**Product**
A gantry submerged arc welding machine for the web-to-flange fillets of H-beams.

**Who and why**
- For structural steel fabricators with a hall crane and fitters, but no electronics technician.
- They weld one seam at a time with a tractor. One operator should weld two beams at once.

**Work**
- Sections 200 to 1,800 mm deep, flanges 200 to 800 mm wide, up to 600 kg/m. Welds up to 9.5 m long.
- Two arcs per seam; 10 mm fillets in one pass at 0.5 m/min.
- Welding speed 0.3 to 1.2 m/min; return at 2.5 m/min or more.
- Seams wander 30 mm to either side and 50 mm in height. The operator must not have to steer.

**Fits with**
- Four welding sources on the floor: 44 V, 630 A at 60 % duty, 1,000 A peak.
- 4 mm wire in 150 kg coils: 300 mm bore, 590 mm outside, 150 mm wide.
- At least 25 kg of flux per seam before refilling; loose flux is recovered.
- Supply 380 V, 50 Hz, three-phase, 10 kW without the sources.

**Place**
- Bay 14 m by 8 m, 4.2 m under the crane hook.
- Flux dust, spatter, two shifts.
- Whole delivery, with everything that stands on the floor, under 6 t.

**Safety**
- Any service platform and ladder to ISO 14122, with 500 N on a handrail and 1,500 N on a rung.
- One stop control ends motion, wire feed and arcs.

**Business**
- 60 machines a year.
- Build cost up to €25,000 without welding sources.
- We are a welding machinery builder: machining, fabrication, painting and electrical assembly in house; suppliers for castings, forgings, mouldings, heat treatment, sheet forming and gears.

# The design

## Where the seam lies

A 10 mm fillet in one pass wants a level pool, so each beam lies tilted at 45° in a V-shaped rack. An 800 flange (20 mm flange, 12 mm web) puts its seam 1,567 mm from the machine's middle and about 421 above the floor. A 200 flange (10 mm plates) puts it at 1,773 and 201. The heads reach 1,280 to 2,030 across and 120 to 970 up. Fully raised, the seam wheels clear the 700 high tip of an 800 flange.

The torch comes straight down, so the upper flange must stay outboard of it. On a 200 by 200 beam of 10 mm plates its tip lies 60 mm beyond the seam. Sections much shallower than their flange width can't be welded. Does the buyer make any?

## Main choices

| Question | Chosen | Rejected | Why |
|---|---|---|---|
| Beams inside or outside the rails? | Outside, under two overhangs; rails 2,000 apart | Portal over both racks | It would span 6.7 m and stand above the 1,960 high flange tips. Here those tips lie 2,547 out, past the crossbeam's end at 2,250 |
| Following the seam | Wheels in the joint steer a floating head | Sensors with servo slides | Cost aim; fitters can repair wheels |
| Wire coils | On the deck, wire through conduits | On the booms | Two coils add 300 kg: 5,200 N on a 3,300 N lift |
| Slide guides | V strips and sealed rollers | Profiled linear rails | Cost aim; flux dust; play is taken up with a spanner |

## Overhang and rolling gear

I allow 200 kg for a boom with head, feeders and hopper, 32 kg for flux and wire, and 65 kg for the carriage: 2,910 N. At the carriage's outer limit this acts 950 mm beyond the leg's middle. The 150 × 200 × 10 crossbeam has I ≈ 35 × 10⁶ mm⁴, so the overhang itself bends 2,910 × 950³/(3 × 210,000 × 35 × 10⁶) ≈ 0.11 mm, even without the knee braces. With both heads out, the span between the legs adds at most 2,910 × 950² × 2,000/(2 × 210,000 × 35 × 10⁶) ≈ 0.36 mm. The 10 mm wall gives the M10 guide screws one diameter of thread.

If the whole 2,280 N boom load hung at the hopper's axis, 302 mm ahead of the guides, the roller rows, 281 apart, would take 2,450 N of thrust, or about 1,230 N a roller. The weight adds about 1,460 N to each upper roller. Double-row 20 × 47 bearings, rated about 12 kN static, carry both. Eccentric bushes of 1.5 mm throw set the rollers.

## Four motions

| Motion | Needs | Has |
|---|---|---|
| Travel | 670 N: 2 % of about 3.4 t, loaded | 4,400 N: two 0.55 kW motors, 300:1, 180 mm wheels |
| Carriage | 290 N at 10 % resistance | 1,500 N: 40 N m on a 25.5 mm pitch radius |
| Boom | 2,280 N | 3,300 N: 120 N m on 36 mm, with a spring brake |
| Wire, each | 1.1 m/min: 55 mm² × 500 mm/min over two 12.6 mm² wires | 2.5 m/min |

At 58 Hz the travel wheels turn at 1,380 × 58/50/300 = 5.3 rpm, which is 3.0 m/min. Welding at 0.3 m/min needs 5.8 Hz. One inverter drives both travel motors, without encoders. Side rollers on the right rail keep the gantry square.

## A head that finds its own way

Two 90 mm wheels, 120 apart, run in the corner ahead of the arcs. The head floats 40 mm to each side and 80 in height, and swivels 4° each way. Two springs add about 22 to 154 N to its weight. A switch stops the boom's lowering 12 mm before the height float is used up, which leaves 68.

The front wheel leaves the beam's end about 249 mm before the trailing arc gets there, so a clamp collar can hold the head's height. Over about the last 129 mm both wheels are off, and nothing holds the head sideways. Screw slides trim the torches by 30 mm each way. A phenolic pad and glass-epoxy sleeves keep welding current out of the gantry's bearings.

## Flux, wire and cables

A hopper filled to its baffle's lower edge holds about 20 litres, or 28 kg at 1.4 kg/l. Flux falls through a rubber air lock into a vented level box, then to the joint. Two bought 3 kW recovery units suck the loose flux back.

Cables cross from deck to boom over a trolley. With carriage fully out and boom fully up, a welding cable must span √(664² + 56² + 736²) = 993 mm. Its loop is about 1,160 long, to be checked on the first machine.

## Racks and delivery weight

The 28 rack frames weigh about 58 kg each in 6 mm channel, 1.6 t together. In 10 mm channel they would add about 1 t and take the delivery from 5.1 t to 5.8 once the crosspieces' 0.27 t are gone, which leaves 0.2 t for the other changes asked for below. At 600 kg/m a frame 825 mm from the next carries 4.9 kN. If all its cross-component, 3.4 kN, sat mid-span on the web rest, the stress would be about 40 MPa, against a yield of 235.

## How 60 machines a year are made

| Pieces | Material | Process and what it asks |
|---|---|---|
| Sills, legs, beams, racks | S235 tube and channel | Sawn, jig-drilled, welded; straight or mitred ends |
| Wheel boxes | S235 plate | Laser-cut and welded; bearing seats bored in line afterwards. No patterns for 240 boxes a year |
| Guide seats | S235 flat | Welded on, then milled; 3 mm of stock takes out distortion |
| Guides, gear racks | C45 bright bar; boom guides S355 | Long-bed milling, teeth cut; all six racks alike |
| Wheels, rollers, pinions | C45 | Turned, hardened; treads, grooves and seats ground |
| Railing posts | S355 tube | Sawn, on solid feet |
| Hopper shells; cones and lids | DC01 sheet | Rolled; spun, since 120 of each a year don't repay press tools |
| Cabinet, operating box | DC01 sheet | Laser-cut, folded |
| Trim saddles; insulators | Phosphor bronze; phenolic | Sawn, milled or drilled |
| Torch tubes | Copper | Sawn, tapped |

Gearmotors, feeders, welder controls, recovery units, bearings and switchgear are bought.

## Erection and new coils

Rails and work racks are set first, then side frames with wheels, then the welded deck with guides and racks. Carriages slide on from the ends. The model still brings the booms in from above; they must come in from the front. Heads, feeders and hoppers follow, then reel stands, railing, controls and recovery units, the reels, and last the cables. For a new coil, the crane lifts reel and spindle out of open forks; the trolley track stands ahead of the reels, out of the way. The wire conduits arch over the reels and are unplugged first.

## Check against the brief

| Target | Verdict |
|---|---|
| Two beams, two arcs per seam | Met: two booms, two torches on each |
| Depth 1,800, flange 800 | Met: the rests reach 2,044 and 449 from the V's root; half the flange is 400 |
| Smallest beam, 200 by 200 | Met with 10 mm plates: the upper flange's tip is 60 mm outboard of the seam, and the head reaches about 43 at that height |
| 600 kg/m | To be tested: the web rest is strong enough, but the flange's corner stands on the frame's base |
| 9.5 m weld | Met: 10.57 m covered by both arcs |
| 10 mm fillet at 0.5 m/min | Wire feed suffices; weld to be tested |
| 0.3 to 1.2 m/min | To be tested for steadiness at 5.8 Hz |
| Return 2.5 m/min | Met: 3.0 |
| Seam wander | Ranges suffice (±40 and 68); tracking to be tested. **Missed** over about a beam's last 129 mm, where no wheel guides the head. A run-off corner 250 mm long must be tacked on there |
| Sources, coils | Sources not shown: 9.5 m at 0.5 m/min takes 19 min, far beyond a 60 % duty cycle, so each gives only about 630 × √0.6 = 488 A. The current that 1.1 m/min of wire needs must be measured, and the buyer asked for stronger sources if it is higher. Heating of the 185 mm² cables where four lie together must be worked out. Coils **missed**: the reel leaves their nominal bore and width no clearance; its rods must move 3 mm inward and grow 4 mm |
| 25 kg flux | **Missed** while suction shuts the air lock. The hopper suffices with fused flux of 1.4 kg/l: about 28. Flux lighter than 1.25 kg/l falls short: at 1 kg/l the shell must grow 110 mm; recovery to be tested |
| 380 V, 10 kW | Not shown: 19 A makes 10.0 kW at an assumed power factor of 0.8, the whole allowance. The motors' own figures must be summed, and an interlock must keep the slides off during welding. The rotary valves' motors must keep within the 2.8 A that the slides leave free while welding |
| Bay 14 × 8 m, 4.2 m high | Running: met, 12.45 × 7.13 m, 3.72 m with booms up. Fitting a boom: **missed**, as its top passes 4.17 m and leaves no room for a sling. It must enter from the front, before the two rollers of one side |
| Dust, two shifts | Ball bearings sealed, bronze bushes open; life to be tested |
| Under 6 t | Estimated 5.1 t; to be weighed |
| 500 N on handrail | Met: 410 N m at the hollow post's foot, about 170 MPa in S355 |
| 1,500 N on rung | Met: 136 MPa in S235, which yields at 235 |
| Rest of ISO 14122 | **Missed**: handrail 921 mm above the deck, not 1,100; no toe board; front edge open; no gate at the ladder; ladder 285 clear, its first foothold 470 above the floor, its top ending at deck level 170 behind the rear beam. Needs 179 mm more railing (500 N m, 207 MPa) with knee rails raised to match, toe boards and a front railing, all clear of cables, hoses and lift gearmotors; also a self-closing gate, 400 clear on 25 mm rungs (98 MPa), a lower rung clear of the travel gearbox, and a landing with handholds across the gap |
| One stop control | Circuit provides it; to be tested |
| €25,000 | Not costed; wheel tracking, V rollers and sawn tube serve it, but a priced parts list must show it before release |

Trade-offs, with what must change before release:
- The faces of a rack's V would meet 10 mm below the top of its base. A square flange corner therefore stands on the base, and the beam may not lie flat on both rests. Packing of 15 mm under rests and posts must lift it 5 clear.
- Each boom hangs on one pinion and worm. Posts stop it at the stroke's end, but nothing catches it sooner. A load arrestor rated for its 232 kg and the rotary valve must tie its foot to the carriage. The model below has none of the changes asked for here; this one, railing, ladder, rests, reels, cradle, crosspieces, air lock, slide interlock, the booms' way in and the priced parts list hold up its release.
- From return speed the gantry has about 7 mm between limit switch and buffer, so it must stop in 0.28 s.
- With a boom lowered, its cable loop rests on the lift gearmotor and may chafe. A round-edged cradle over the motor must carry it; whether the slack keeps off the reels close behind is to be tested.
- The air lock relies on standing flux beating 4 kPa of suction. Wall friction leaves it about 1,400 × 9.81 × 0.028/(4 × 0.2) ≈ 480 Pa, so a motor-driven rotary valve must replace it; size and price to be worked out, flow to be tested.
- Crosspieces between the rails stand 140 mm high, and the operator steps over them. The anchors hold the rails without them, so they must go.
- Sawn tube ends and large welded sheets need dressing by hand.

design.py (build123d, millimetres) builds the pieces and their assembly, and ends with product, the parts list, where each made piece names the folder of its shop programs. Its other words: bodies: what moves as one, the first standing still; joins: how the copies of a body hold; joints: a tree, each at 0 in the pose drawn; stops: copies that meet at the end of a range; couples: gears, screws, belts and cables; springs: their two ends; cables: drawn only; order: each copy with the way it comes from, and how far; show: about six seconds of the product at work; stands: false if it is held, hung or bolted down; mounted: what a wall, door or bench holds; carries: the load of its use; yearly: how many are made in a year; spec: the ratings, loads, sizes and flows of such a product; drives: what moves each axis; tools: tool points with their payload. Part 1 of 6:

FILE: design.py
"""Double-cantilever submerged arc welder for H-beams, twin-arc version, on its rails between its work racks.

x runs across the rails, y along them (the welding direction), z up; y = 0 is the seat of the crossbeam's guides.
What exists on both sides is laid out for the right side, with x pointing outward, and mirrored for the left.
"""
import math
from collections import namedtuple
from contextlib import contextmanager
from functools import cache

from build123d import *


UP, DOWN, OUT, IN, BACK, FRONT = (0, 0, 1), (0, 0, -1), (1, 0, 0), (-1, 0, 0), (0, 1, 0), (0, -1, 0)
BOTH = (-1, 1)
SIDES = {"left": -1, "right": 1}
TORCHES = ("lead", "trail")


def grid(x, y, centre=(0, 0)):
    """The corners of a rectangle, x and y to each side of its centre."""
    return [(centre[0] + i * x, centre[1] + j * y) for i in BOTH for j in BOTH]


def ring(radius, count, start=0):
    """Points evenly spaced on a circle."""
    turns = [math.radians(start + 360 * k / count) for k in range(count)]
    return [(radius * math.cos(t), radius * math.sin(t)) for t in turns]


def heading(angle):
    """A level direction, so many degrees from +x."""
    return *ring(1, 1, angle)[0], 0


Section = namedtuple("Section", "kind w h wall", defaults=(0, 0))

# ---------------------------------------------------------------- standards
PITCH = {4: 0.7, 5: 0.8, 6: 1, 8: 1.25, 10: 1.5, 12: 1.75, 16: 2}
TAP_DRILL = {4: 3.3, 5: 4.2, 6: 5, 8: 6.8, 10: 8.5, 12: 10.2, 16: 14}
CLEARANCE = {4: 4.5, 5: 5.5, 6: 6.6, 8: 9, 10: 11, 12: 13.5, 16: 17.5}
COUNTERBORE = {6: 11, 8: 15, 10: 18}
CAP_HEAD = {4: (7, 3), 5: (8.5, 4), 6: (10, 5), 8: (13, 6), 10: (16, 8), 12: (18, 10)}  # ISO 4762: head, socket
HEX_HEAD = {8: (13, 5.3), 10: (16, 6.4), 12: (18, 7.5), 16: (24, 10)}  # ISO 4017: across flats, height
Key = namedtuple("Key", "w h length in_shaft in_hub")
KEYS = {18: Key(6, 6, 32, 3.5, 2.8), 25: Key(8, 7, 50, 4, 3.3), 35: Key(10, 8, 50, 5, 3.3), 55: Key(16, 10, 56, 6, 4.3)}  # DIN 6885 A, by shaft
Gland = namedtuple("Gland", "hole thread_l flats height nut_flats nut_t")
GLANDS = {20: Gland(20.3, 7, 24, 24, 24, 3), 40: Gland(40.3, 9, 45, 36, 46, 5), 50: Gland(50.3, 10, 55, 39, 60, 5)}  # by entry thread, EN 60423
WELD_CABLE_D, MAINS_D, CORD_D, LEAD_D, CONDUIT_D = 25, 20, 10, 5, 12  # welding cable: H01N2-D 185 mm2
CORD_WAYS, LEAD_WAYS = ring(11.5, 6, 30), ring(9, 6)  # in the glands' inserts
SLIP, RUN, TIGHT = 0.02, 0.05, 0.01  # off a shaft in a keyed hub; off one that runs; onto a bearing seat
PRESS, PIN_PRESS = 0.05, 0.03  # onto a bush; off the hole for a dowel
END_WASHER_T, LOCK_WASHER_T, CLINCH_HOLE = 4, 2.5, 5.4
EDGE_BREAK = 0.3  # on the cut edges of large plates that a hand meets; they are drawn square

# ---------------------------------------------------------------- track and work racks
RAIL_X = 1000
RAIL = Section("rect", 50, 30)  # flat crane rail, welded to its anchors
RAIL_L, RAIL_Y0, RAIL_LENGTHS = 6000, -370, 2
ANCHOR, ANCHOR_L, ANCHOR_OUT, ANCHOR_COUNT = Section("rect", 25, 5), 185, 10, 29
RAIL_TOP = ANCHOR.h + RAIL.h
TRAVEL = (-50, 10540)
END_STOP, END_STOP_H, STOP_BLOCK_H = Section("rect", 40, 40), 60, 17
BUFFER_D, BUFFER_L, BUFFER_Z, BUFFER_STROKE = 40, 20, 40, 8
FRAME_Y0, FRAME_PITCH, FRAME_COUNT = 120, 825, 14
FRAME_DEPTH = 50
FRAME_HEAVY = Section("channel", 120, FRAME_DEPTH, 6)
FRAME_STUB = Section("channel", 100, FRAME_DEPTH, 6)
FRAME_LIGHT = Section("channel", 80, FRAME_DEPTH, 6)
FRAME_X0, FRAME_L, VEE_X, VEE_GAP = 1450, 1850, 1840, 20
LONG_ARM_L, SHORT_ARM_L = 1990, 395
FRAME_POST_X = {"short": 1520, "middle": 2635, "tall": 3235}
TIE, TIE_Z = Section("box", 30, 60, 3), (400, 1380)
TIE_L = (FRAME_PITCH * (FRAME_COUNT - 1) + FRAME_DEPTH + 25) / 2
CROSSPIECE, CROSSPIECE_L = Section("channel", 140, 60, 6), 1660
EARTH_BAR, EARTH_BAR_L, EARTH_BAR_Y, EARTH_LINK_X, EARTH_LINK_SLOPE = Section("rect", 40, 40), 3280, -460, 1590, 6
RETURN_BLOCK, RETURN_BLOCK_L, RETURN_BLOCK_AT, RETURN_LUGS = Section("rect", 40, 20), 230, (3090, 70), (-90, -30, 30, 90)
RETURN_FACE = FRAME_Y0 + FRAME_DEPTH - FRAME_HEAVY.wall - RETURN_BLOCK.h

# ---------------------------------------------------------------- side frames and travel drive
SILL, SILL_L, SILL_Y, SILL_Z, CAP_T = Section("box", 150, 180, 8), 1108, 390, 320, 6
SILL_TOP, SILL_BOTTOM = SILL_Z + SILL.h / 2, SILL_Z - SILL.h / 2
LEG_Y = (75, 645)
PORTAL_Y = sum(LEG_Y) / 2
LEG = Section("box", 140, 140, 8)
BEAM, BEAM_Z = Section("box", 150, 200, 10), 2000
SEAT, SEAT_T, SEAT_RIB, SEAT_LAND = Section("rect", 80, 10), 7, 6, 45  # the guides' seats
BEAM_Y = (SEAT_T + BEAM.w / 2, LEG_Y[1])
BEAM_BOTTOM, BEAM_TOP, BEAM_BACK = BEAM_Z - BEAM.h / 2, BEAM_Z + BEAM.h / 2, BEAM_Y[1] + BEAM.w / 2
LEG_PLATE_T, LEG_PLATE_L, LEG_BOLTS = 25, 720, grid(40, 150)
LEG_L = BEAM_BOTTOM - 2 * LEG_PLATE_T - SILL_TOP
STRUT = Section("box", 60, 60, 5)
BRACE_Z, BRACE_ANGLE = 1505, 30
BRACE_PAD, BRACE_PAD_X, BRACE_BOLTS = (230, 100, 10), 770, [(85, -28), (85, 28)]
BRACE_L = (BEAM_BOTTOM - BRACE_PAD[2] - BRACE_Z) / math.sin(math.radians(BRACE_ANGLE))
LEG_TIE_Z, LEG_TIE_SCREWS = 1780, (-30, 30)
WHEEL_D, WHEEL_W, WHEEL_HUB, WHEEL_BORE, WHEELBASE = 180, 60, 66, 55, 880
AXLE_Z = RAIL_TOP + WHEEL_D / 2
WHEEL_BEARING = (50, 90, 20)  # 6210
WHEEL_SEAT = WHEEL_BEARING[1] - 2 * TIGHT  # M7
CHEEK_L, CHEEK_T, BOX_END_T, BOX_BOTTOM = 204, 25, 10, 55
BOX_W, BOX_H = 120, SILL_BOTTOM - BOX_BOTTOM
BOX_REACH = WHEELBASE / 2 + CHEEK_L / 2 + BOX_END_T
COVER_D, COVER_T, COVER_SCREWS = 140, 10, ring(60, 4, 45)
BEARING_SHIM, LEAD_IN = (70, 90, 1), 1  # DIN 988
DRIVE_SPACER_T, DRIVE_PLATE_T = 30, 20
DRIVE_FACE = BOX_W / 2 + DRIVE_SPACER_T + DRIVE_PLATE_T
SWEEPER, SIDE_ROLLER_D, SIDE_ROLLER_Y = (130, 76, 15), 35, 10
SIDE_COLLAR, SIDE_THROW, STUD_WASHER = (20, 14), 1, (17, 30, 3)  # KRE35: its eccentric collar sets each roller to the rolled rail
SIDE_ROLLER_X = (RAIL.w + SIDE_ROLLER_D + 0.4) / 2
SWITCH, SWITCH_HOLES, SWITCH_GAP = (40, 26, 12), [(-10, -8), (-10, 8)], 1
OVERRUN = 8  # from the end of a range to its hard stop; the limit switch trips in the first millimetre of it

# Worm gearmotors NMRV 075, 040 and 063: centre distance, width, half length, top, screw places (along, below, above), screw, bore,
# spigot, length of the first stage, motor diameter and length, ratio.
Gearmotor = namedtuple("Gearmotor", "centres width half top holes screw bore spigot stage motor_d motor_l ratio")
TRAVEL_GEAR = Gearmotor(75, 112, 86, 119, (60, -60, 93), 10, 35, 95, 70, 138, 215, 300)
CROSS_GEAR = Gearmotor(40, 71, 50, 71, (35, -35, 55), 6, 18, 60, 30, 104, 165, 150)
LIFT_GEAR = Gearmotor(63, 103, 72, 102, (50, -50, 80), 8, 25, 80, 45, 120, 232, 300)
HUB_OUT = 4  # the hollow output stands this far out of each side

# ---------------------------------------------------------------- deck
FRONT_BEAM_L, DECK_X, DECK_T, DECK_EDGE = 4488, 1970, 4, 15
DECK_Z = BEAM_TOP + DECK_T
JOIST = Section("box", 100, 200, 10)
DECK_Y, JOIST_L, END_JOIST_X = sum(BEAM_Y) / 2, BEAM_Y[1] - BEAM_Y[0] - BEAM.w, DECK_X - JOIST.w / 2
GUIDE, GUIDE_L, GUIDE_LAND = Section("rect", 60, 25), 2250, 9
GUIDE_Z, GUIDE_GAP = 2005, 100  # midway between the two strips; the room between them
GUIDE_SCREWS, GUIDE_SCREW_IN = [300 * k - 1050 for k in range(8)], 15
GUIDE_SCREW_Z = GUIDE_GAP / 2 + GUIDE_SCREW_IN
MODULE, BACKLASH, PRESSURE_ANGLE = 3, 0.2, 20
TOOTH_PITCH = math.pi * MODULE
RACK, RACK_TEETH, RACK_L = Section("rect", 25, 25), 117, 1102
RACK_SCREWS, RACK_SCREW_X, RACK_SCREW_L = [160 * k for k in range(-3, 4)], -3.5, 35
RACK_LINE = RACK.w / 2 - MODULE  # the pitch line, from the middle of the bar
SEAT_Z = GUIDE_GAP / 2 + SEAT_LAND - SEAT.w / 2
CROSS_RACK_Z = GUIDE_Z + GUIDE_GAP / 2 - SEAT_RIB - RACK.w / 2
CROSS_RACK_X = [(k - 1.5) * RACK_TEETH * TOOTH_PITCH for k in range(4)]
VACUUM_X, VACUUM_Y, VACUUM_FEET = {"left": -520, "right": 650}, 1095, 200
VACUUM_D, VACUUM_H, HOOD_D, HOOD_H, VACUUM_PORT_X = 490, 610, 325, 365, 205
SHELF_ARM, SHELF_ARM_L, SHELF_Y0 = Section("box", 60, 60, 8), 630, 840
RAILING, RAILING_STUB_L = Section("box", 30, 30, 3), 250
RAILING_FOOT, RAILING_MID, RAILING_TOP, RAILING_SCREWS = 1940, 2535, 3010, (1970, 2060)
RAILING_BRACKET, RAILING_Y = Section("rect", 20, 130), 800  # the rear railing stands off the live reels
REAR_POST_X, GATE_POST_X, END_POST_Y = [-795 + 687 * k for k in range(5)], (-1953, -1400), (185, 540)
TRACK, TRACK_L, TRACK_Y, TRACK_Z, TRACK_POST_X = Section("box", 50, 50, 8), 3930, 65, 2845, 1890
TRACK_ARM, TRACK_POST_Y = Section("rect", 40, 40), 215  # the track stands ahead of the reels, so that a crane lifts them out
TRACK_FOOT, TRACK_FOOT_AT, TRACK_FOOT_SCREWS = (105, 130, 10), (1905, 245), [(-8, 40), (32, 40)]
TROLLEY_X, IDLE_TROLLEY_X, TROLLEY_RANGE, TROLLEY_NOSE = {"left": 1200, "right": 1245}, (145, 400), (1000, 1290), 68
TROLLEY_STOP_X = [x + s * (TROLLEY_NOSE + CAP_HEAD[8][0] / 2) for s, x in zip(BOTH, TROLLEY_RANGE)]
LADDER, LADDER_X, LADDER_W, LADDER_Y, LADDER_STAY_Z = Section("box", 25, 25, 2), -1105, 310, 900, 2040
RUNG, RUNG_Z = Section("round", 20), [695 + 242 * k for k in range(6)]
LADDER_FOOT_L, LADDER_FOOT_SCREWS, LADDER_PLATE, LADDER_SCREWS = 425, (-20, 20), (380, 70, 6), (-100, 100)
ARM, ARM_X, ARM_Y, ARM_Z, ARM_L, ARM_BRACE = Section("box", 80, 80, 6), 2130, 295, 2585, 1700, 250
ARM_PLATE, ARM_SCREWS = (160, 160, 12), grid(62, 62)
JUNCTION, JUNCTION_X, JUNCTION_SCREWS = (120, 150, 90), 3700, (-74, 74)
LAMP_X, LAMP_SCREWS, BEACON_Y = -1270, (-40, 40), 240
REEL_D, REEL_T, REEL_X, REEL_Y, REEL_Z, COIL = 630, 4, (1325, 1695), 435, 2490, (300, 590, 150)
REEL_POST_X, REEL_POST_T = (-150, 120), 12  # from the reel's middle
REEL_STAND_X = sum(REEL_POST_X) / 2
REEL_BASE, REEL_BASE_WINDOW, REEL_BASE_SCREWS = (300, 620, 12), (170, 500), grid(110, 280)
REEL_SPINDLE_D, REEL_HUB, REEL_BUSH_FLANGE, REEL_WASHER_T = 35, (45, 60, 170), 4, 6
REEL_ROD_D = 20
REEL_RODS = ring((COIL[0] - REEL_ROD_D) / 2, 3, 90)
Spring = namedtuple("Spring", "wire outer coils free fitted")
DRAG_SPRING, SPRING_SLEEVE = Spring(4, 46, 3, 40, 30), Section("tube", 51, 51, 2)
REEL_SPINDLE_L, REEL_FLATS, REEL_COLLAR = 294, (28, 19), (35, 56, 16)  # flats: across, long; DIN 705
WIRE_GUIDE, WIRE_GUIDE_AT, WIRE_GUIDE_SCREWS, GUIDE_ARM_T = Section("rect", 30, 20), (342, 200), (-8, 8), 6  # from the reel's axis
SACK_X, SACK_Y, OPEN_SACK_X = (-900, -210, 160, 530), 330, -550

# ---------------------------------------------------------------- controls
SHEET_T, RETURN = 2, 20
POST, POST_Z, POST_SPACER = Section("box", 120, 60, 4), (1000, 2130), Section("tube", 20, 20, 4)
HANGER, HANGER_BAR = (180, 270, 12), Section("rect", 25, GUIDE.h)
CARRIER_T = 6
CARRIER_Y = -(GUIDE.h + HANGER[2] + POST.h + CARRIER_T)
CONTROL, CONTROL_AT, CONTROL_SCREWS = (240, 188, 110), grid(157, 96, (0, 1365)), (-70, 70)
REMOTE_PLUG_Z, REMOTE_WAY_D = -50, 36  # each control's stop and start socket, in its back
PENDANT, PENDANT_Z = (340, 266, 150), 1025
PENDANT_SCREWS, PANEL_SCREWS = grid(110, 90), grid(158, 120)
BUTTON_AT = [*[(x, 50 - 25 * k) for x in (-115, 80) for k in range(4)], (-76, -25), (120, -25), (-15, -18),
             *[(20, 8 - 29 * k) for k in range(3)], *[(x, -85) for x in (-93, -58, 20, 76)]]
SPEED_KNOB_AT, STOP_BUTTON_AT = (-15, 22), (122, -82)
CABINET, CABINET_BACK, CABINET_Y, DOOR_DEPTH, DOOR_GAP = (380, 726, 213), 1160, 365, 20, 2
CABINET_Z = SILL_TOP + SHEET_T + CABINET[1] / 2
CABINET_FEET, CABINET_PORT_Y = (-130, 130), 42
CABINET_PORTS = [(-140, 40, "Power gland"), (-70, 50, "Cord bundle gland"), (0, 40, "Lead bundle gland"), (70, 50, "Cord bundle gland"),
                 (140, 40, "Lead bundle gland")]
VENT_W, VENT_Y, VENT_Z = 92, 106, (-280, 280)  # in the side wall beside the inverter
HANDLE_W, HANDLE_T, HANDLE_SCREWS = 64, 6, [(-25, -25), (25, 25)]  # the isolator's
EARTH_STUD_Z, FRAME_EARTH_Z, DOOR_EARTH_Y = CABINET_Z + 240, 1300, 130
HINGE_Z, HINGE_D, LOCK_X, DOOR_SWING = (-250, 250), 12, -145, 96
CHASSIS, CHASSIS_BOSS_L, CHASSIS_SCREWS = (330, 680, 4), 12, grid(150, 325)
DIN_H, DIN_ROWS, DIN_SCREW_IN = 7.5, (205, 60, -85, -230), 15  # EN 60715 TH35
DIN_RAILS = {"Din rail": (310, 0), "Short din rail": (236, 46)}  # length, middle
ROW_RAILS = ("Din rail", "Din rail", "Short din rail", "Short din rail")
INVERTER, INVERTER_AT, INVERTER_SCREWS = (72, 160, 140), (-127, -190), grid(28, 73)  # beside the short rails, with free air above and below

# ---------------------------------------------------------------- carriages; heights from GUIDE_Z
CARRIAGE_X, CARRIAGE_RANGE = {"left": 1530, "right": 1625}, (1200, 1950)
CARRIAGE_W, CARRIAGE_T, CARRIAGE_BACK, CARRIAGE_Z = 330, 20, -32, (-170, 375)
CARRIAGE_FRONT = CARRIAGE_BACK - CARRIAGE_T
ROLLER_D, ROLLER_W, ROLLER_GROOVE, ROLLER_FLAT = 72, 30, 7, 6
ROLLER_BEARING, CIRCLIP, ECCENTRIC = (20, 47, 20.6), (49.5, 1.75, 1.85), 1.5  # 3204; DIN 472
ECCENTRIC_D, ECCENTRIC_HOLE, ECCENTRIC_HEAD, ECCENTRIC_FLATS = 28, 12.5, 15, (24, 10)
ROLLER_OFF = ROLLER_D / 2 - ROLLER_GROOVE + (GUIDE_LAND - ROLLER_FLAT) / 2  # from a guide's land to the roller's axis
BOOM_GUIDE, BOOM_GUIDE_L, BOOM_GUIDE_BACK = Section("rect", 150, 20), 1840, -83
CROSS_ROLLER_X = (105, 135)  # below, where they pass the leg, and above
CROSS_ROLLERS = [(i * x, j * (GUIDE_GAP / 2 + GUIDE.w + ROLLER_OFF)) for i in BOTH for j, x in zip(BOTH, CROSS_ROLLER_X)]
BOOM_ROLLERS = grid(BOOM_GUIDE.w / 2 + ROLLER_OFF, 203, (0, 123))
CROSS_ROLLER_Y, BOOM_ROLLER_Y = -GUIDE.h / 2, BOOM_GUIDE_BACK - BOOM_GUIDE.h / 2
CROSS_TEETH, LIFT_TEETH, PINION_W, PINION_CLEAR = 17, 24, 24, 1.5  # each pinion passes through its reducer's pilot
CROSS_PINION = (190, CROSS_RACK_Z - RACK_LINE - MODULE * CROSS_TEETH / 2 - GUIDE_Z)
LIFT_PINION, LIFT_PAD_T, PAD_DOWEL, PAD_DOWELS = (-30, 230), 12, (8, 20), [(-58, 15), (58, 15)]
LIFT_RACK_X = LIFT_PINION[0] + MODULE * LIFT_TEETH / 2 + RACK_LINE
STOP_D, STOP_L, STOP_GRIP, CROSS_STOP_Z, LIFT_STOP_X = 30, 48, 35, -75, -45
CROSS_STOP_X = [x + s * (CARRIAGE_W / 2 + STOP_D / 2 + OVERRUN) for s, x in zip(BOTH, CARRIAGE_RANGE)]
CABLE_CLIP, CABLE_CLIP_REACH, CABLE_CLIP_AXIS, CABLE_CLIP_T = (-150, 290), 19, 13.8, 2
CABLE_CLIP_SCREW = (CABLE_CLIP[0] + CABLE_CLIP_REACH, CABLE_CLIP[1])
SWITCH_IN = SWITCH[0] / 2 + SWITCH_GAP
CARRIAGE_SWITCHES = [*[((s * (CARRIAGE_W / 2 - SWITCH_IN), CROSS_STOP_Z), (s, 0)) for s in BOTH],
                     *[((LIFT_STOP_X, z - s * SWITCH_IN), (0, s)) for s, z in zip(BOTH, CARRIAGE_Z)]]  # place, way it looks

# ---------------------------------------------------------------- booms; heights as the left boom stands
BOOM_RISE, LIFT_RANGE = {"left": 0, "right": 150}, (-380, 470)
BOOM, BOOM_Z = Section("box", 120, 80, 8), (990, 2950)
BOOM_Y = BOOM_GUIDE_BACK - BOOM_GUIDE.h - BOOM.h / 2
BOOM_FRONT = BOOM_Y - BOOM.h / 2
BOOM_CAP_T, BOOM_GLAND_X = 3, 27
LIFT_RACK_Z = GUIDE_Z + LIFT_PINION[1] - sum(LIFT_RANGE) / 2
LIFT_STOP_Z = [GUIDE_Z + z - lift + s * (STOP_D / 2 + OVERRUN) for s, z, lift in zip(BOTH, CARRIAGE_Z, LIFT_RANGE[::-1])]
HOPPER_D, HOPPER_Y, HOPPER_Z, CONE_H, CONE_FOOT = 245, -315, (2700, 3175), 210, 24
HOPPER_BANDS, HOPPER_BAND_H, HOPPER_PORT_Z = (2775, 3060, 3165), 10, 3120  # the top band is the gasket's seat
PORT, PORT_L, PORT_IN, SPOUT, SPOUT_L, SPOUT_IN = Section("tube", 45, 45, 2), 40, 5, Section("tube", 32, 32, 2), 45, 5
GASKET_T, GASKET_SEATED = 6, 4  # foam, free and under the clips
PORT_ANGLES = (0, 135)  # flux in, air out
LID_RISE, LID_SKIRT, LATCH_ANGLES = 36, 14, (-55, 65, 185)
LID_DOME = [(30, 0), (60, 5), (88, 16), (112, LID_RISE)]  # radius, drop from the crown
EAR_T, EAR_BACK, HOPPER_EAR_Z, HOPPER_EAR_H, LEVEL_EAR_Z, LEVEL_EAR_H, EAR_EDGE = 4, 22, 2885, 110, 1920, 60, 14
LEVEL_W, LEVEL_BACK, LEVEL_Z, LEVEL_DEPTH = 161, -258, (1796, 2086), (56, 130)
LEVEL_BACK_T, LEVEL_OUTLET_Y = 4, -284
LEVEL_VENT_Y, LEVEL_VENT_D, BAFFLE_Z = -360, 8, 3060
SIGHT_GASKET_T, SIGHT_SEATED = 3, 2  # foam, free and under the pane
LEVEL_LEAN = math.atan2(LEVEL_DEPTH[1] - LEVEL_DEPTH[0], LEVEL_Z[1] - LEVEL_Z[0])
SIGHT, SIGHT_SLOT, SIGHT_SCREWS, SIGHT_UP = (55, 160, 3), (14, 128), grid(19, 70), 128
VALVE_L = 70
FEEDER_PLATE, FEEDER_PLATE_Z, FEEDER_PLATE_SCREWS = (110, 155, 12), 1665, grid(40, 60)
FEEDER_SHELF_Z, FEEDER_SHELF_T, FEEDER_PAD_T = 1627, 10, 25
WIRE_X, WIRE_Y, FEEDER_H, FEEDER_FEET, FEED_ROLL_D, WIRE_D = 215, (-268, -368), 62, (-125, -75), 40, 4
FEEDER_Z = FEEDER_SHELF_Z + FEEDER_SHELF_T + FEEDER_PAD_T + FEEDER_H
FEED_AXIS = (FEED_ROLL_D + WIRE_D) / 2
FEEDER_PAD_AT = (WIRE_X + sum(FEEDER_FEET) / 2, sum(WIRE_Y) / 2)
FEEDER_SCREWS = [(WIRE_X + x, y) for x in FEEDER_FEET for y in WIRE_Y]
FEEDER_PAD_SCREWS = grid(36, 16, FEEDER_PAD_AT)
OUTLET, OUTLET_L, OUTLET_Z, OUTLET_CAP_T = Section("box", 80, 80, 3), 100, 1055, 3
OUTLET_WAY_D, OUTLET_WAY_Z, OUTLET_SCREWS = 60, -8, [(-20, 38), (20, 38)]
OUTLET_BORE, OUTLET_FLANGE = 54, (66, 4)  # its bush
TWIN_CLAMP, TWIN_PITCH, TWIN_Z, OUTLET_TAB = (67, 30, 37), 36, 960, (40, 85, 8)  # DIN 3015-3
OUTLET_TAB_X = OUTLET.wall + OUTLET_TAB[2] - BOOM.w / 2 - OUTLET.w

# ---------------------------------------------------------------- tracking heads
FLOAT_SIDE, FLOAT_UP, SWIVEL, TRIM = 40, 80, 4, 30
FLOAT_Z, ROD_D, ROD_SEAT, FLOAT_BUSH = 1055, 20, 5, (20, 28, 30)  # KH2030
BLOCK, BLOCK_L, BLOCK_SCREWS, BLOCK_PAD_T, SLEEVE_COLLAR = Section("rect", 40, 150), 70, grid(20, 13), 5, 2
SIDE_ROD_Y, SIDE_ROD_Z = BOOM_FRONT - BLOCK_PAD_T - BLOCK.w / 2, 55
FLOAT_CHEEK, FLOAT_CHEEK_L = Section("rect", 20, 45), 180
FLOAT_CHEEK_X, FLOAT_CHEEK_Y = BLOCK_L / 2 + FLOAT_SIDE + FLOAT_CHEEK.w / 2, BOOM_FRONT - 4 - FLOAT_CHEEK.h / 2
FLOAT_W = 2 * FLOAT_CHEEK_X + FLOAT_CHEEK.w
SIDE_ROD_L = BLOCK_L + 2 * (FLOAT_SIDE + ROD_SEAT)
BAR = Section("rect", 40, 30)
BAR_Y, BAR_Z = FLOAT_CHEEK_Y - (FLOAT_CHEEK.h + BAR.w) / 2, (FLOAT_CHEEK_L - BAR.h) / 2
FACE_T, GUARD, GUARD_Z, GUARD_SCREWS = 8, (64, 76, 8), 916, [(-20, 941), (20, 941)]
EYE_T, EYE_D, EYE_SCREWS, EYE_X, EYE_Y, EYE_DROP, EYE_SPAN = 3, 50, (-10, 10), 38, -258, 19, (-294, -190)
UPRIGHT_X, UPRIGHT_L, COLLAR_D = 52, 322, 36
FLOAT_SWITCH_X, FLOAT_LEAD_X = -SWITCH_HOLES[0][0], 24  # under the upper bar; a collar trips it 12 before the float is used up
COLLAR_L = 2 * BAR_Z - BAR.h - FLOAT_UP
COLLAR_Z = FLOAT_Z - BAR_Z + BAR.h / 2
FLOAT_SPRING = Spring(2, 28, 11, 130, 117)  # with the head's weight, 260 to 400 N on the work
SPRING_SEAT = (21, 37, 3)  # keeps the spring off the ball bush's seal
YOKE_T, YOKE_TOP = 20, COLLAR_Z - BAR.h - SPRING_SEAT[2] - FLOAT_SPRING.fitted
KINGPIN_Y, KINGPIN_BUSH, KINGPIN_COLLAR, KINGPIN_FOOT, BOSS_D, BOSS_L, END_PLAY = -130, (25, 32, 25), 3, 20, 50, 50, 0.2
LIMIT_PIN_Y, LIMIT_PIN_D = -215, 10
HEAD_TOP_T, HEAD_TOP = 12, YOKE_TOP - YOKE_T - KINGPIN_COLLAR
HEAD_UNDER, HEAD_Y = HEAD_TOP - HEAD_TOP_T, (-232, 156)
SEAM_X, SEAM_Z, STICK_OUT = 80, 500, 35
SPINE_X, SPINE_T, BIB_Y, BIB_Z, BIB_X = -18, 10, -320, (660, 790), (-30, 86)
BIB_STRIP, BIB_STRIP_AT = (70, 24, 4), (10, 672)
SEAM_WHEEL_D, SEAM_WHEEL_Y, SEAM_BUSH, FORK_T, FORK_GAP, FORK_Y = 90, (8, 128), (12, 18, 20), 8, 24, 50
SEAM_SHIM = (12, 24, 0.5)
SEAM_WHEEL_W = FORK_GAP - 2 * SEAM_SHIM[2] - END_PLAY
SEAM_AXLE_Z = SEAM_Z + SEAM_WHEEL_D / 2
TRIM_BASE, TRIM_END, TRIM_FLOOR, TRIM_AXIS, TRIM_H = Section("rect", 60, 35), 12, 11, 22, 43
SADDLE_L, SADDLE_GAP, TRIM_ROD_D, TRIM_ROD_X, TRIM_SCREWS = 40, 1, 10, 20, grid(12, 12)
KNOB_L, KNOB_NECK, KNOB_SET_SCREW = 36, 24, 20
TRIM_L = SADDLE_L + 2 * (TRIM + TRIM_END)
CLAMP, CLAMP_L, CLAMP_SCREW_X, CLAMP_SLIT, TORCH_PLATE_T = Section("rect", 60, 40), 25, 21, 2, 10
TRIM_X, TRIM_Z = SEAM_X - CLAMP.h / 2 - TORCH_PLATE_T / 2, 707
TORCH_FOOT_Y = BIB_Y + 2 * TRIM_H
TORCH, TORCH_L, TIP_L, LUG_T, LUG_REACH = Section("tube", 25, 25, 8), 185, 40, 10, 36
FLUX_TUBE, FLUX_TUBE_L = Section("tube", 25, 25, 2), 250
NOZZLES = {"trail": (-130, -15), "lead": (-100, 0), "flux": (-68, 13)}  # y of the mouth, lean
SUCTION, SUCTION_L, SUCTION_Y, SUCTION_Z = Section("tube", 51, 51, 5), 110, -375, 820
ELBOW_R, ELBOW_D, TAIL_D, TAIL_L, SLEEVE_L, NOZZLE_L, NOZZLE_IN = 40, 54, PORT.w, 35, 110, 165, 30

# ---------------------------------------------------------------- materials and finishes
S235, S355, C45, DC01 = "mild steel S235", "structural steel S355", "steel C45", "steel DC01"
BRONZE, STAINLESS, SHAFTING = "phosphor bronze", "stainless steel 304", "hardened shaft steel"
PHENOLIC, FOAM = "phenolic laminate", "foam"  # closed-cell EPDM
BLUE, YELLOW, RED, GREEN, BLACK = "#1f57ab paint", "#e0b420 paint", "#c23324 paint", "#23793a paint", "#1d1d20 paint"
GREY, DARK, BROWN, PINE = "#a9aeab paint", "#3b3c3f paint", "#3a322b paint", "#17442c paint"
STEEL, BLACKENED, ZINC = "steel", "blackened steel", "zinc steel"

# ================================================================ features that the pieces share
PIECES, MIRROR_AXIS = {}, {}
ON_BASE = (Align.CENTER, Align.CENTER, Align.MIN)
Drilling = namedtuple("Drilling", "kind d depth at way")


def listed(entry, flip):
    """Enters a piece in the parts list. flip: its own axis across which it is symmetric."""
    def enter(maker):
        name = maker.__name__.removeprefix("make_").replace("_", " ").capitalize()
        PIECES[name] = entry if "bought" in entry else {"folder": maker.__name__.removeprefix("make_"), **entry}
        MIRROR_AXIS[name] = flip
        return cache(maker)
    return enter


def made(material, finish, flip="y", **more):
    return listed({"material": material, "finish": finish, **more}, flip)


def bought(sold_as, material, finish, grams, flip="y", **more):
    return listed({"bought": sold_as, "material": material, "finish": finish, "grams": grams, **more}, flip)


def thread(d, start, end, male=False, pitch=None):
    return {"male": male, "d": d, "pitch": pitch or PITCH[d], "from": list(start), "to": list(end)}


def about(origin, points):
    """Points measured from a piece's own origin."""
    return [(x - origin[0], y - origin[1]) for x, y in points]


def holes(kind, d, points, depth=None, way=DOWN):
    """kind: plain, tap or ream (through a wall of that depth), blind (tapped that deep) or sink (flat-bottomed)."""
    return [Drilling(kind, d, depth, tuple(point), way) for point in points]


def clear(size, points, depth=None, way=DOWN):
    return holes("plain", CLEARANCE[size], points, depth, way)


def tapped(size, points, depth=None, way=DOWN):
    return holes("tap", size, points, depth, way)


def counterbored(size, points, depth=None, way=DOWN):
    return clear(size, points, depth, way) + holes("sink", COUNTERBORE[size], points, sunk(size), way)


def through_tube(size, points, section, way=IN):
    """Across a tube: the screw's head passes the near wall and bears on the far one."""
    return clear(size, points, section.w, way) + holes("plain", COUNTERBORE[size], points, section.wall, way)


def sunk(size):
    """How deep a cap screw's head lies in its counterbore."""
    return size + 0.5


def drill(drillings):
    """Cuts the holes in the part that is being built."""
    cutters = []
    for hole in drillings:
        mouth = Plane(hole.at, z_dir=hole.way)
        cutters.append(Solid.make_cylinder(hole.d / 2, hole.depth, mouth))
        if hole.kind == "blind":
            core, deep = TAP_DRILL[hole.d] / 2, hole.depth + 3 * PITCH[hole.d]
            cutters += [Solid.make_cylinder(core, deep, mouth), Solid.make_cone(core, 0, 0.6 * core, mouth.offset(deep))]
    if cutters:
        add(cutters, mode=Mode.SUBTRACT)


def noted(part, **features):
    """Keeps a piece's stock and features with it, for its machine programs."""
    vars(part).update(features)
    return part


def corner_radius(section):
    return 1.5 * section.wall


def section_sketch(section):
    kind, w, h, wall = section
    with BuildSketch() as sketch:
        if kind == "box":
            RectangleRounded(w, h, corner_radius(section))
            RectangleRounded(w - 2 * wall, h - 2 * wall, corner_radius(section) - wall, mode=Mode.SUBTRACT)
        elif kind == "channel":
            Rectangle(w, h, align=(Align.CENTER, Align.MIN))
            with Locations((0, wall)):
                Rectangle(w - 2 * wall, h, align=(Align.CENTER, Align.MIN), mode=Mode.SUBTRACT)
        elif kind == "rect":
            Rectangle(w, h)
        else:
            Circle(w / 2)
            if kind == "tube":
                Circle(w / 2 - wall, mode=Mode.SUBTRACT)
    return sketch.sketch


def sawn(section, length, drillings=(), mitres=(0, 0), centred=False):
    """A length of stock along z. A mitre moves the cut along z by its tangent times x."""
    ends = (-length / 2, length / 2) if centred else (0, length)
    with BuildPart() as bar:
        extrude(Plane.XY.offset(ends[0] - section.w) * section_sketch(section), length + 2 * section.w)
        for end, mitre, keep in zip(ends, mitres, (Keep.TOP, Keep.BOTTOM)):
            split(bisect_by=Plane((0, 0, end), z_dir=(-math.tan(math.radians(mitre)), 0, 1)), keep=keep)
        drill(drillings)
    return noted(bar.part, stock=section, ends=ends, mitres=mitres, drillings=list(drillings))


def worked(part, blank, **features):
    """A sawn, turned or flat blank after further cuts."""
    kept = {name: getattr(blank, name) for name in ("stock", "ends", "mitres", "drillings", "contour", "flat", "t") if hasattr(blank, name)}
    return noted(part, **kept, **features)


def outline(corners, radius=0, bores=()):
    """A flat outline through its corners, with round openings (x, y, diameter)."""
    with BuildSketch() as sketch:
        area = sum(a[0] * b[1] - a[1] * b[0] for a, b in zip(corners, [*corners[1:], corners[0]]))
        Polygon(*(corners if area > 0 else corners[::-1]), align=None)
        if radius:
            fillet(sketch.vertices(), radius)
        for x, y, d in bores:
            with Locations((x, y)):
                Circle(d / 2, mode=Mode.SUBTRACT)
    return sketch.sketch


def oblong(w, h, radius=0, bores=(), centre=(0, 0)):
    a, b, c, d = grid(w / 2, h / 2, centre)
    return outline([a, c, d, b], radius, bores)


def annulus(outer, inner):
    return section_sketch(Section("tube", outer, outer, (outer - inner) / 2))


def plate(sketch, t, drillings=()):
    """A flat piece, as thick to each side of z = 0; its holes start on the top face."""
    drillings = [hole._replace(at=(*hole.at, t / 2), depth=hole.depth or t) for hole in drillings]
    with BuildPart() as flat:
        extrude(sketch, t / 2, both=True)
        drill(drillings)
    return noted(flat.part, flat=sketch, t=t, drillings=drillings)


def oblong_plate(size, radius=0, drillings=(), bores=()):
    return plate(oblong(*size[:2], radius, bores), size[2], drillings)


def chamfered(contour):
    """Corners (radius, z) or (radius, z, chamfer) as plain corners."""
    points = []
    for k, corner in enumerate(contour):
        here = Vector(corner[:2])
        for other in (contour[k - 1], contour[(k + 1) % len(contour)]) if len(corner) == 3 else ():
            points.append(tuple(here + (Vector(other[:2]) - here).normalized() * corner[2])[:2])
        if len(corner) == 2:
            points.append(corner)
    return points


def turned(contour, drillings=()):
    """A piece round z. Its contour runs from the lower end outward, up the outside and back down the bore."""
    contour = chamfered(contour)
    with BuildPart() as round_piece:
        revolve(Plane.XZ * outline(contour), Axis.Z)
        drill(drillings)
    return noted(round_piece.part, contour=contour, drillings=list(drillings))


def sleeve(bore, outer, length, edge=0, start=0, drillings=()):
    corners = [(bore / 2, start), (outer / 2, start), (outer / 2, start + length), (bore / 2, start + length)]
    return turned([(*corner, edge) if edge else corner for corner in corners], drillings)


def band(line, near, far, radius):
    """The strip between two offsets to the left of a line of corners; radius is that of its bends, inside."""
    ways = [(Vector(b) - Vector(a)).normalized() for a, b in zip(line, line[1:])]
    pairs = list(zip([ways[0], *ways], [*ways, ways[-1]]))
    lefts = [Vector(-(a + b).Y, (a + b).X) / (1 + a.dot(b)) for a, b in pairs]
    edges = [[tuple(Vector(p) + n * off)[:2] for p, n in zip(line, lefts)] for off in (near, far)]
    with BuildSketch() as strip:
        Polygon(*edges[0], *edges[1][::-1], align=None)
        for k, (a, b) in list(enumerate(pairs))[1:-1]:
            outer, inner = (edges[0][k], edges[1][k])[::1 if a.cross(b).Z > 0 else -1]
            for corner, r in ((inner, radius), (outer, radius + far - near)):
                fillet(strip.vertices().sort_by_distance((*corner, 0))[0], r)
    return strip.sketch


def folded(line, t, width, drillings=(), windows=()):
    """Sheet bent along its middle line, with an inside radius of one thickness, as wide to each side of z = 0."""
    with BuildPart() as sheet:
        extrude(band(line, -t / 2, t / 2, t), width / 2, both=True)
        drill(drillings)
        for window in windows:
            extrude(window, t, both=True, mode=Mode.SUBTRACT)
    return noted(sheet.part, line=line, t=t, wide=width, drillings=list(drillings), windows=list(windows))


def spun(mandrel, centre_hole, radius=2 * SHEET_T):
    """Sheet spun over a mandrel, which is given from the clamped face outward."""
    line = [(centre_hole / 2, 0), *mandrel]
    with BuildPart() as shell:
        revolve(Plane.XZ * band(line, -SHEET_T, 0, radius), Axis.Z)
    return noted(shell.part, line=line, t=SHEET_T, bend_radius=radius)


def rolled(outer, height, ports=()):
    """A rolled and seam-welded hoop; the seam lies toward +y."""
    with BuildPart() as hoop:
        extrude(annulus(outer, outer - 2 * SHEET_T), height)
        drill(ports)
    return noted(hoop.part, outer=outer, high=height, t=SHEET_T, ports=list(ports))


def coiled(spring):
    return noted(sleeve(spring.outer - 2 * spring.wire, spring.outer, spring.fitted), spring=spring)


def rod(d, start, way, length, mode=Mode.ADD):
    """Adds or cuts a cylinder in the part that is being built."""
    add(Solid.make_cylinder(d / 2, length, Plane(start, z_dir=way)), mode=mode)


def brick(xs, ys, zs, radius=0, mode=Mode.ADD):
    """Adds or cuts a block, its upright edges rounded, in the part that is being built."""
    base = oblong(xs[1] - xs[0], ys[1] - ys[0], radius, centre=(sum(xs) / 2, sum(ys) / 2))
    extrude(Plane.XY.offset(zs[0]) * base, zs[1] - zs[0], mode=mode)


def span(size, centre=0):
    return centre - size / 2, centre + size / 2


def shaft_keyway(d, z):
    """A closed keyway toward +x, its middle at z."""
    key = KEYS[d]
    with BuildSketch(Plane((d / 2 - key.in_shaft, 0, z), x_dir=UP, z_dir=OUT)) as slot:
        SlotOverall(key.length, key.w)
    extrude(slot.sketch, key.h, mode=Mode.SUBTRACT)


def hub_keyway(d, length):
    brick((0, d / 2 + KEYS[d].in_hub), span(KEYS[d].w), span(length), mode=Mode.SUBTRACT)


def gear_screws(gear, centre=(0, 0)):
    along, below, above = gear.holes
    return [(centre[0] + s * along, centre[1] + y) for s in BOTH for y in (below, above)]


def switch_screws(place, way):
    return [(place[0] + x * way[0] - y * way[1], place[1] + x * way[1] + y * way[0]) for x, y in SWITCH_HOLES]


# ================================================================ track and work racks
ARM_FOOT = FRAME_LIGHT.w * math.sqrt(2)  # an arm's width along the base
EARTH_LINK_L = (FRAME_Y0 + FRAME_DEPTH - FRAME_HEAVY.wall - EARTH_BAR_Y - EARTH_BAR.w / 2) / math.cos(math.radians(EARTH_LINK_SLOPE))


@made(S355, STEEL)
def make_rail():
    return sawn(RAIL, RAIL_L)


@made(S235, BROWN)
def make_rail_anchor():
    return sawn(ANCHOR, ANCHOR_L)


@made(S235, BROWN)
def make_rail_pad():
    return sawn(ANCHOR, RAIL.w + 2 * ANCHOR_OUT)


@made(S235, GREY)
def make_end_stop():
    return sawn(END_STOP, END_STOP_H, holes("blind", 8, [(END_STOP.w / 2, 0, BUFFER_Z)], 20, IN))


@made(S235, BROWN)
def make_stop_block():
    """Trips the travel switch, which passes over it. The sweeper meets it only when the buffer on the other rail has used its stroke."""
    return sawn(END_STOP, STOP_BLOCK_H)


@made(S235, BROWN)
def make_crosspiece():
    return sawn(CROSSPIECE, CROSSPIECE_L, centred=True)


@made(S235, RED)
def make_frame_base():
    return sawn(FRAME_HEAVY, FRAME_L, centred=True)


def frame_post(which, side):
    """An upright, cut at 45 degrees to lie under its arm."""
    from_vee = FRAME_POST_X[which] - VEE_X
    section = FRAME_STUB if which == "short" else FRAME_HEAVY
    return sawn(section, abs(from_vee) - VEE_GAP / 2 - ARM_FOOT, mitres=(0, -side * math.copysign(45, from_vee)))


@made(S235, RED)
def make_short_post_left():
    return frame_post("short", -1)


@made(S235, RED)
def make_short_post_right():
    return frame_post("short", 1)


@made(S235, RED)
def make_middle_post_left():
    return frame_post("middle", -1)


@made(S235, RED)
def make_middle_post_right():
    return frame_post("middle", 1)


@made(S235, RED)
def make_tall_post_left():
    return frame_post("tall", -1)


@made(S235, RED)
def make_tall_post_right():
    return frame_post("tall", 1)


# The faces of the rests that the beam lies on are left bare: they carry the welding current.
@made(S235, RED)
def make_web_rest_left():
    return sawn(FRAME_LIGHT, LONG_ARM_L, mitres=(45, 0))


@made(S235, RED)
def make_web_rest_right():
    return sawn(FRAME_LIGHT, LONG_ARM_L, mitres=(-45, 0))


@made(S235, RED)
def make_flange_rest_left():
    return sawn(FRAME_LIGHT, SHORT_ARM_L, mitres=(-45, 0))


@made(S235, RED)
def make_flange_rest_right():
    return sawn(FRAME_LIGHT, SHORT_ARM_L, mitres=(45, 0))


@made(S235, RED)
def make_frame_tie():
    return sawn(TIE, TIE_L)


@made(S235, "#5d5a48 paint")
def make_return_bar():
    return sawn(EARTH_BAR, EARTH_BAR_L, centred=True)


@made(S235, "#5d5a48 paint")
def make_return_link():
    return sawn(EARTH_BAR, EARTH_LINK_L, mitres=(EARTH_LINK_SLOPE, EARTH_LINK_SLOPE))


@made(S235, STEEL)
def make_return_block():
    seats = tapped(10, [(0, RETURN_BLOCK.h / 2, x) for x in RETURN_LUGS], RETURN_BLOCK.h, FRONT)
    return sawn(RETURN_BLOCK, RETURN_BLOCK_L, seats, centred=True)


# ================================================================ side frames and travel gear
@made(S235, BLUE, "x")
def make_sill():
    seats = [(0, CABINET_Y + y) for y in CABINET_FEET] + [(x, LADDER_Y) for x in LADDER_FOOT_SCREWS]
    return sawn(SILL, SILL_L, tapped(8, [(x, SILL.h / 2, SILL_Y - y) for x, y in seats], SILL.wall, FRONT), centred=True)


def end_cap(section, t=CAP_T):
    return oblong_plate((section.w, section.h, t), corner_radius(section))


def vent(section, z):
    """Lets the hot air out of a tube that is welded shut."""
    return holes("plain", 5, [(-section.w / 2, 0, z)], section.wall, OUT)


@made(S235, BLUE, "z")
def make_sill_cap():
    return end_cap(SILL)


@made(S235, BLUE)
def make_front_leg():
    return sawn(LEG, LEG_L, vent(LEG, 60))


@made(S235, BLUE, "x")
def make_rear_leg():
    return sawn(LEG, LEG_L, tapped(8, [(x, -LEG.h / 2, LEG_TIE_Z - SILL_TOP) for x in LEG_TIE_SCREWS], LEG.wall, BACK))


@made(S235, BLUE)
def make_leg_plate():
    return oblong_plate((LEG.w, LEG_PLATE_L - 10, LEG_PLATE_T), 6, clear(16, LEG_BOLTS))


@made(S235, BLUE)
def make_knee_brace():
    return sawn(STRUT, BRACE_L, vent(STRUT, 80), mitres=(BRACE_ANGLE, BRACE_ANGLE - 90))


@made(S235, BLUE)
def make_brace_pad():
    return oblong_plate(BRACE_PAD, 6, clear(10, BRACE_BOLTS))


@made(S235, BLUE)
def make_leg_tie():
    screws = [(-STRUT.w / 2, 0, s * RAIL_X + x) for s in BOTH for x in LEG_TIE_SCREWS]
    return sawn(STRUT, 2 * RAIL_X + LEG.w, through_tube(8, screws, STRUT, OUT), centred=True)


@made(S235, BLUE, "x")
def make_wheel_box_cheek():
    """The two seats of a box are bored in line after welding."""
    sketch = oblong(CHEEK_L, BOX_H, bores=[(0, 0, WHEEL_SEAT)], centre=(0, BOX_BOTTOM + BOX_H / 2 - AXLE_Z))
    blank = plate(sketch, CHEEK_T, tapped(10, COVER_SCREWS))
    with BuildPart() as cheek:
        add(blank)
        chamfer(cheek.edges().filter_by(GeomType.CIRCLE).group_by(SortBy.RADIUS)[-1].sort_by(Axis.Z)[-1], LEAD_IN)
    return worked(cheek.part, blank)


@made(S235, BLUE, "z")
def make_wheel_box_end():
    return oblong_plate((BOX_W, BOX_H, BOX_END_T))


SWEEPER_SWITCH = (0, 40)  # its nose overhangs the sweeper


@made(S235, BLUE, "x")
def make_rail_sweeper():
    studs = [(s * SIDE_ROLLER_X, SIDE_ROLLER_Y + SIDE_THROW) for s in BOTH]
    return oblong_plate(SWEEPER, 6, holes("ream", SIDE_COLLAR[0], studs) + tapped(4, switch_screws(SWEEPER_SWITCH, (0, 1))))

@made(C45, STEEL)
def make_travel_wheel():
    bore, hub, rim = WHEEL_BORE / 2, 32, WHEEL_D / 2
    half = [(bore, WHEEL_HUB / 2, 1), (hub, WHEEL_HUB / 2), (hub + 5, WHEEL_W / 2), (rim, WHEEL_W / 2, 2)]
    blank = turned([(r, -z, *edge) for r, z, *edge in half] + half[::-1])
    with BuildPart() as wheel:
        add(blank)
        hub_keyway(WHEEL_BORE, WHEEL_HUB)
    return worked(wheel.part, blank)


JOURNAL_END = WHEEL_HUB / 2 + WHEEL_BEARING[2]
COVER_REACH = (BOX_W - END_PLAY) / 2 - JOURNAL_END - BEARING_SHIM[2]
TRAVEL_GEAR_X = DRIVE_FACE + TRAVEL_GEAR.width / 2


def axle(outer_end, keyways):
    journal, seat = (WHEEL_BEARING[0] + TIGHT) / 2, (WHEEL_BORE - SLIP) / 2  # k6 journals
    blank = turned([(0, -JOURNAL_END), (journal, -JOURNAL_END, 1), (journal, -WHEEL_HUB / 2), (seat, -WHEEL_HUB / 2, 0.5),
                    (seat, WHEEL_HUB / 2, 0.5), (journal, WHEEL_HUB / 2), (journal, JOURNAL_END, 1), *outer_end])
    with BuildPart() as shaft:
        add(blank)
        for d, z in keyways:
            shaft_keyway(d, z)
    return worked(shaft.part, blank, keyways=keyways)


@made(C45, STEEL)
def make_idle_axle():
    return axle([(0, JOURNAL_END)], [(WHEEL_BORE, 0)])


@made(C45, STEEL)
def make_drive_axle():
    neck, stub, shoulder, end = 21, (TRAVEL_GEAR.bore - SLIP) / 2, DRIVE_FACE - HUB_OUT, DRIVE_FACE + TRAVEL_GEAR.width
    return axle([(neck, JOURNAL_END), (neck, shoulder, 0.5), (stub, shoulder), (stub, end, 1), (0, end)],
                [(WHEEL_BORE, 0), (TRAVEL_GEAR.bore, TRAVEL_GEAR_X)])


def bearing_cap(thick, bore):
    """Its spigot centres in the cheek and stops the outer ring by a shim, which is chosen to leave the axle its end play."""
    spigot, reach, relief = WHEEL_BEARING[1] / 2 - 0.05, COVER_REACH, 39
    return turned([(relief, -reach), (spigot, -reach, 0.5), (spigot, 0), (COVER_D / 2, 0), (COVER_D / 2, thick, 1),
                   (bore / 2, thick), (bore / 2, 0), (relief, 0)], clear(10, [(x, y, thick) for x, y in COVER_SCREWS], thick))


@made(S235, BLUE)
def make_bearing_cover():
    return bearing_cap(COVER_T, 0)


@made(S235, BLUE)
def make_drive_spacer():
    return bearing_cap(DRIVE_SPACER_T, 52)


@made(S235, BLUE, "x")
def make_drive_plate():
    sketch = oblong(160, 190, 15, [(0, 0, TRAVEL_GEAR.spigot + 0.5)], centre=(0, 17))
    return plate(sketch, DRIVE_PLATE_T, counterbored(10, COVER_SCREWS) + tapped(TRAVEL_GEAR.screw, gear_screws(TRAVEL_GEAR)))


# ================================================================ deck
GUIDE_SCREW_X = [s * GUIDE_L / 2 + x for s in BOTH for x in GUIDE_SCREWS]
REEL_SCREWS = [(reel + REEL_STAND_X + x, DECK_Y + y) for reel in REEL_X for x, y in REEL_BASE_SCREWS]
TRACK_SCREWS = [(TRACK_FOOT_AT[0] + x, TRACK_FOOT_AT[1] + y) for x, y in TRACK_FOOT_SCREWS]
VACUUM_SCREWS = [point for x in VACUUM_X.values() for point in grid(VACUUM_FEET, VACUUM_FEET, (x, VACUUM_Y))]
SHELF_AT = (sum(VACUUM_X.values()) / 2, (SHELF_Y0 + BEAM_BACK + SHELF_ARM_L) / 2)


def beam_seats(beam_y, leg_y):
    """Threads for the reel stands above and the knee braces below."""
    above = [(y - beam_y, BEAM.h / 2, s * x) for s in BOTH for x, y in REEL_SCREWS if abs(y - beam_y) < BEAM.w / 2]
    below = [(leg_y - beam_y + y, -BEAM.h / 2, s * (RAIL_X + BRACE_PAD_X + x)) for s in BOTH for x, y in BRACE_BOLTS]
    return tapped(10, above, BEAM.wall, FRONT) + tapped(10, below, BEAM.wall, BACK)


@made(S235, BLUE)
def make_crossbeam():
    guides = [(-BEAM.w / 2, GUIDE_Z + s * GUIDE_SCREW_Z - BEAM_Z, x) for s in BOTH for x in GUIDE_SCREW_X]
    racks = [(-BEAM.w / 2, CROSS_RACK_Z - RACK_SCREW_X - BEAM_Z, x + dx) for x in CROSS_RACK_X for dx in RACK_SCREWS]
    seats = tapped(10, guides, BEAM.wall, OUT) + tapped(6, racks, BEAM.wall, OUT) + beam_seats(BEAM_Y[0], LEG_Y[0])
    return sawn(BEAM, FRONT_BEAM_L, seats, centred=True)


@made(S235, BLUE)
def make_rear_beam():
    behind = [(BEAM.w / 2, LADDER_STAY_Z - BEAM_Z, LADDER_X + x) for x in LADDER_SCREWS]
    lamp = tapped(6, [(y, -BEAM.h / 2, LAMP_X) for y in LAMP_SCREWS], BEAM.wall, BACK)
    return sawn(BEAM, 2 * (DECK_X - CAP_T), tapped(8, behind, BEAM.wall, IN) + lamp + beam_seats(BEAM_Y[1], LEG_Y[1]), centred=True)


@made(S235, BLUE, "z")
def make_beam_cap():
    return end_cap(BEAM)


@made(S235, BLUE)
def make_joist():
    return sawn(JOIST, JOIST_L, vent(JOIST, 0), centred=True)


def end_joist(side):
    face, inward = side * JOIST.w / 2, (-side, 0, 0)
    seats = tapped(8, [(face, z - BEAM_Z, DECK_Y - y) for y in END_POST_Y for z in RAILING_SCREWS], JOIST.wall, inward)
    seats += tapped(8, [(side * (x - END_JOIST_X), JOIST.h / 2, DECK_Y - y) for x, y in TRACK_SCREWS], JOIST.wall, FRONT)
    if side > 0:
        seats += tapped(10, [(face, z, DECK_Y - ARM_Y - y) for y, z in ARM_SCREWS], JOIST.wall, inward)
    return sawn(JOIST, JOIST_L, seats, centred=True)


@made(S235, BLUE)
def make_end_joist_left():
    return end_joist(-1)


@made(S235, BLUE)
def make_end_joist_right():
    return end_joist(1)


@made(S235, BLUE)
def make_leg_pad():
    return oblong_plate((LEG.w, LEG_PLATE_L - 10, LEG_PLATE_T), 6, tapped(16, LEG_BOLTS))


@made(S235, BLUE, "z")
def make_deck_plate():
    origin = (DECK_X / 2, DECK_Y)
    return oblong_plate((DECK_X, BEAM_BACK - SEAT_T - 2 * DECK_EDGE, DECK_T), 3, clear(10, about(origin, REEL_SCREWS)) + clear(8, about(origin, TRACK_SCREWS)))


@made(S235, BLUE)
def make_shelf_arm():
    seats = [(0, -SHELF_ARM.h / 2, VACUUM_Y + s * VACUUM_FEET - BEAM_BACK) for s in BOTH]
    return sawn(SHELF_ARM, SHELF_ARM_L, tapped(8, seats, SHELF_ARM.wall, BACK))


@made(S235, BLUE)
def make_shelf_plate():
    size = (VACUUM_X["right"] - VACUUM_X["left"] + VACUUM_D, BEAM_BACK + SHELF_ARM_L - SHELF_Y0, DECK_T)
    return oblong_plate(size, 10, clear(8, about(SHELF_AT, VACUUM_SCREWS)))


def guide_seat(more=()):
    """Welded on the crossbeam and milled with the finished deck; the guide and the rack lie against the two flanks of its rib."""
    screws = clear(10, [(GUIDE_SCREW_Z - SEAT_Z, SEAT.h / 2, z) for z in GUIDE_SCREWS], SEAT.h, FRONT)
    blank = sawn(SEAT, GUIDE_L, [*screws, *more], centred=True)
    flank = SEAT.w / 2 - SEAT_LAND
    lands = [(-SEAT.w / 2, flank - SEAT_RIB), (flank, SEAT.w / 2)]
    with BuildPart() as seat:
        add(blank)
        for land in lands:
            brick(land, (SEAT_T - SEAT.h / 2, SEAT.h), span(GUIDE_L), mode=Mode.SUBTRACT)
    return worked(seat.part, blank, lands=lands)


def upper_seat(side):
    racks = [x + dx - side * GUIDE_L / 2 for x in CROSS_RACK_X for dx in RACK_SCREWS if side * x > 0]
    return guide_seat(clear(6, [(CROSS_RACK_Z - RACK_SCREW_X - GUIDE_Z - SEAT_Z, SEAT.h / 2, z) for z in racks], SEAT.h, FRONT))


@made(S235, BLUE, "z")
def make_lower_seat():
    return guide_seat()


@made(S235, BLUE)
def make_upper_seat_left():
    return upper_seat(-1)


@made(S235, BLUE)
def make_upper_seat_right():
    return upper_seat(1)


def vee_edged(blank, edges):
    """Bevels the named edges (1: toward +x) from both faces, down to the land that the rollers clear."""
    with BuildPart() as strip:
        add(blank)
        corners = [edge for edge in strip.edges().filter_by(Axis.Z) if any(abs(edge.center().X - s * blank.stock.w / 2) < 0.01 for s in edges)]
        chamfer(corners, (blank.stock.h - GUIDE_LAND) / 2)
    return worked(strip.part, blank, vees=edges)


def cross_guide(more=()):
    screws = [(GUIDE_SCREW_IN - GUIDE.w / 2, GUIDE.h / 2, z) for z in GUIDE_SCREWS]
    return vee_edged(sawn(GUIDE, GUIDE_L, [*counterbored(10, screws, GUIDE.h, FRONT), *more], centred=True), [1])


@made(C45, STEEL, "z")
def make_upper_guide():
    return cross_guide()


@made(C45, STEEL, "z")
def make_lower_guide():
    stops = [(-CROSS_STOP_Z - (GUIDE_GAP + GUIDE.w) / 2, GUIDE.h / 2, s * (x - GUIDE_L / 2)) for s in BOTH for x in CROSS_STOP_X]
    return cross_guide(tapped(10, stops, GUIDE.h, FRONT))
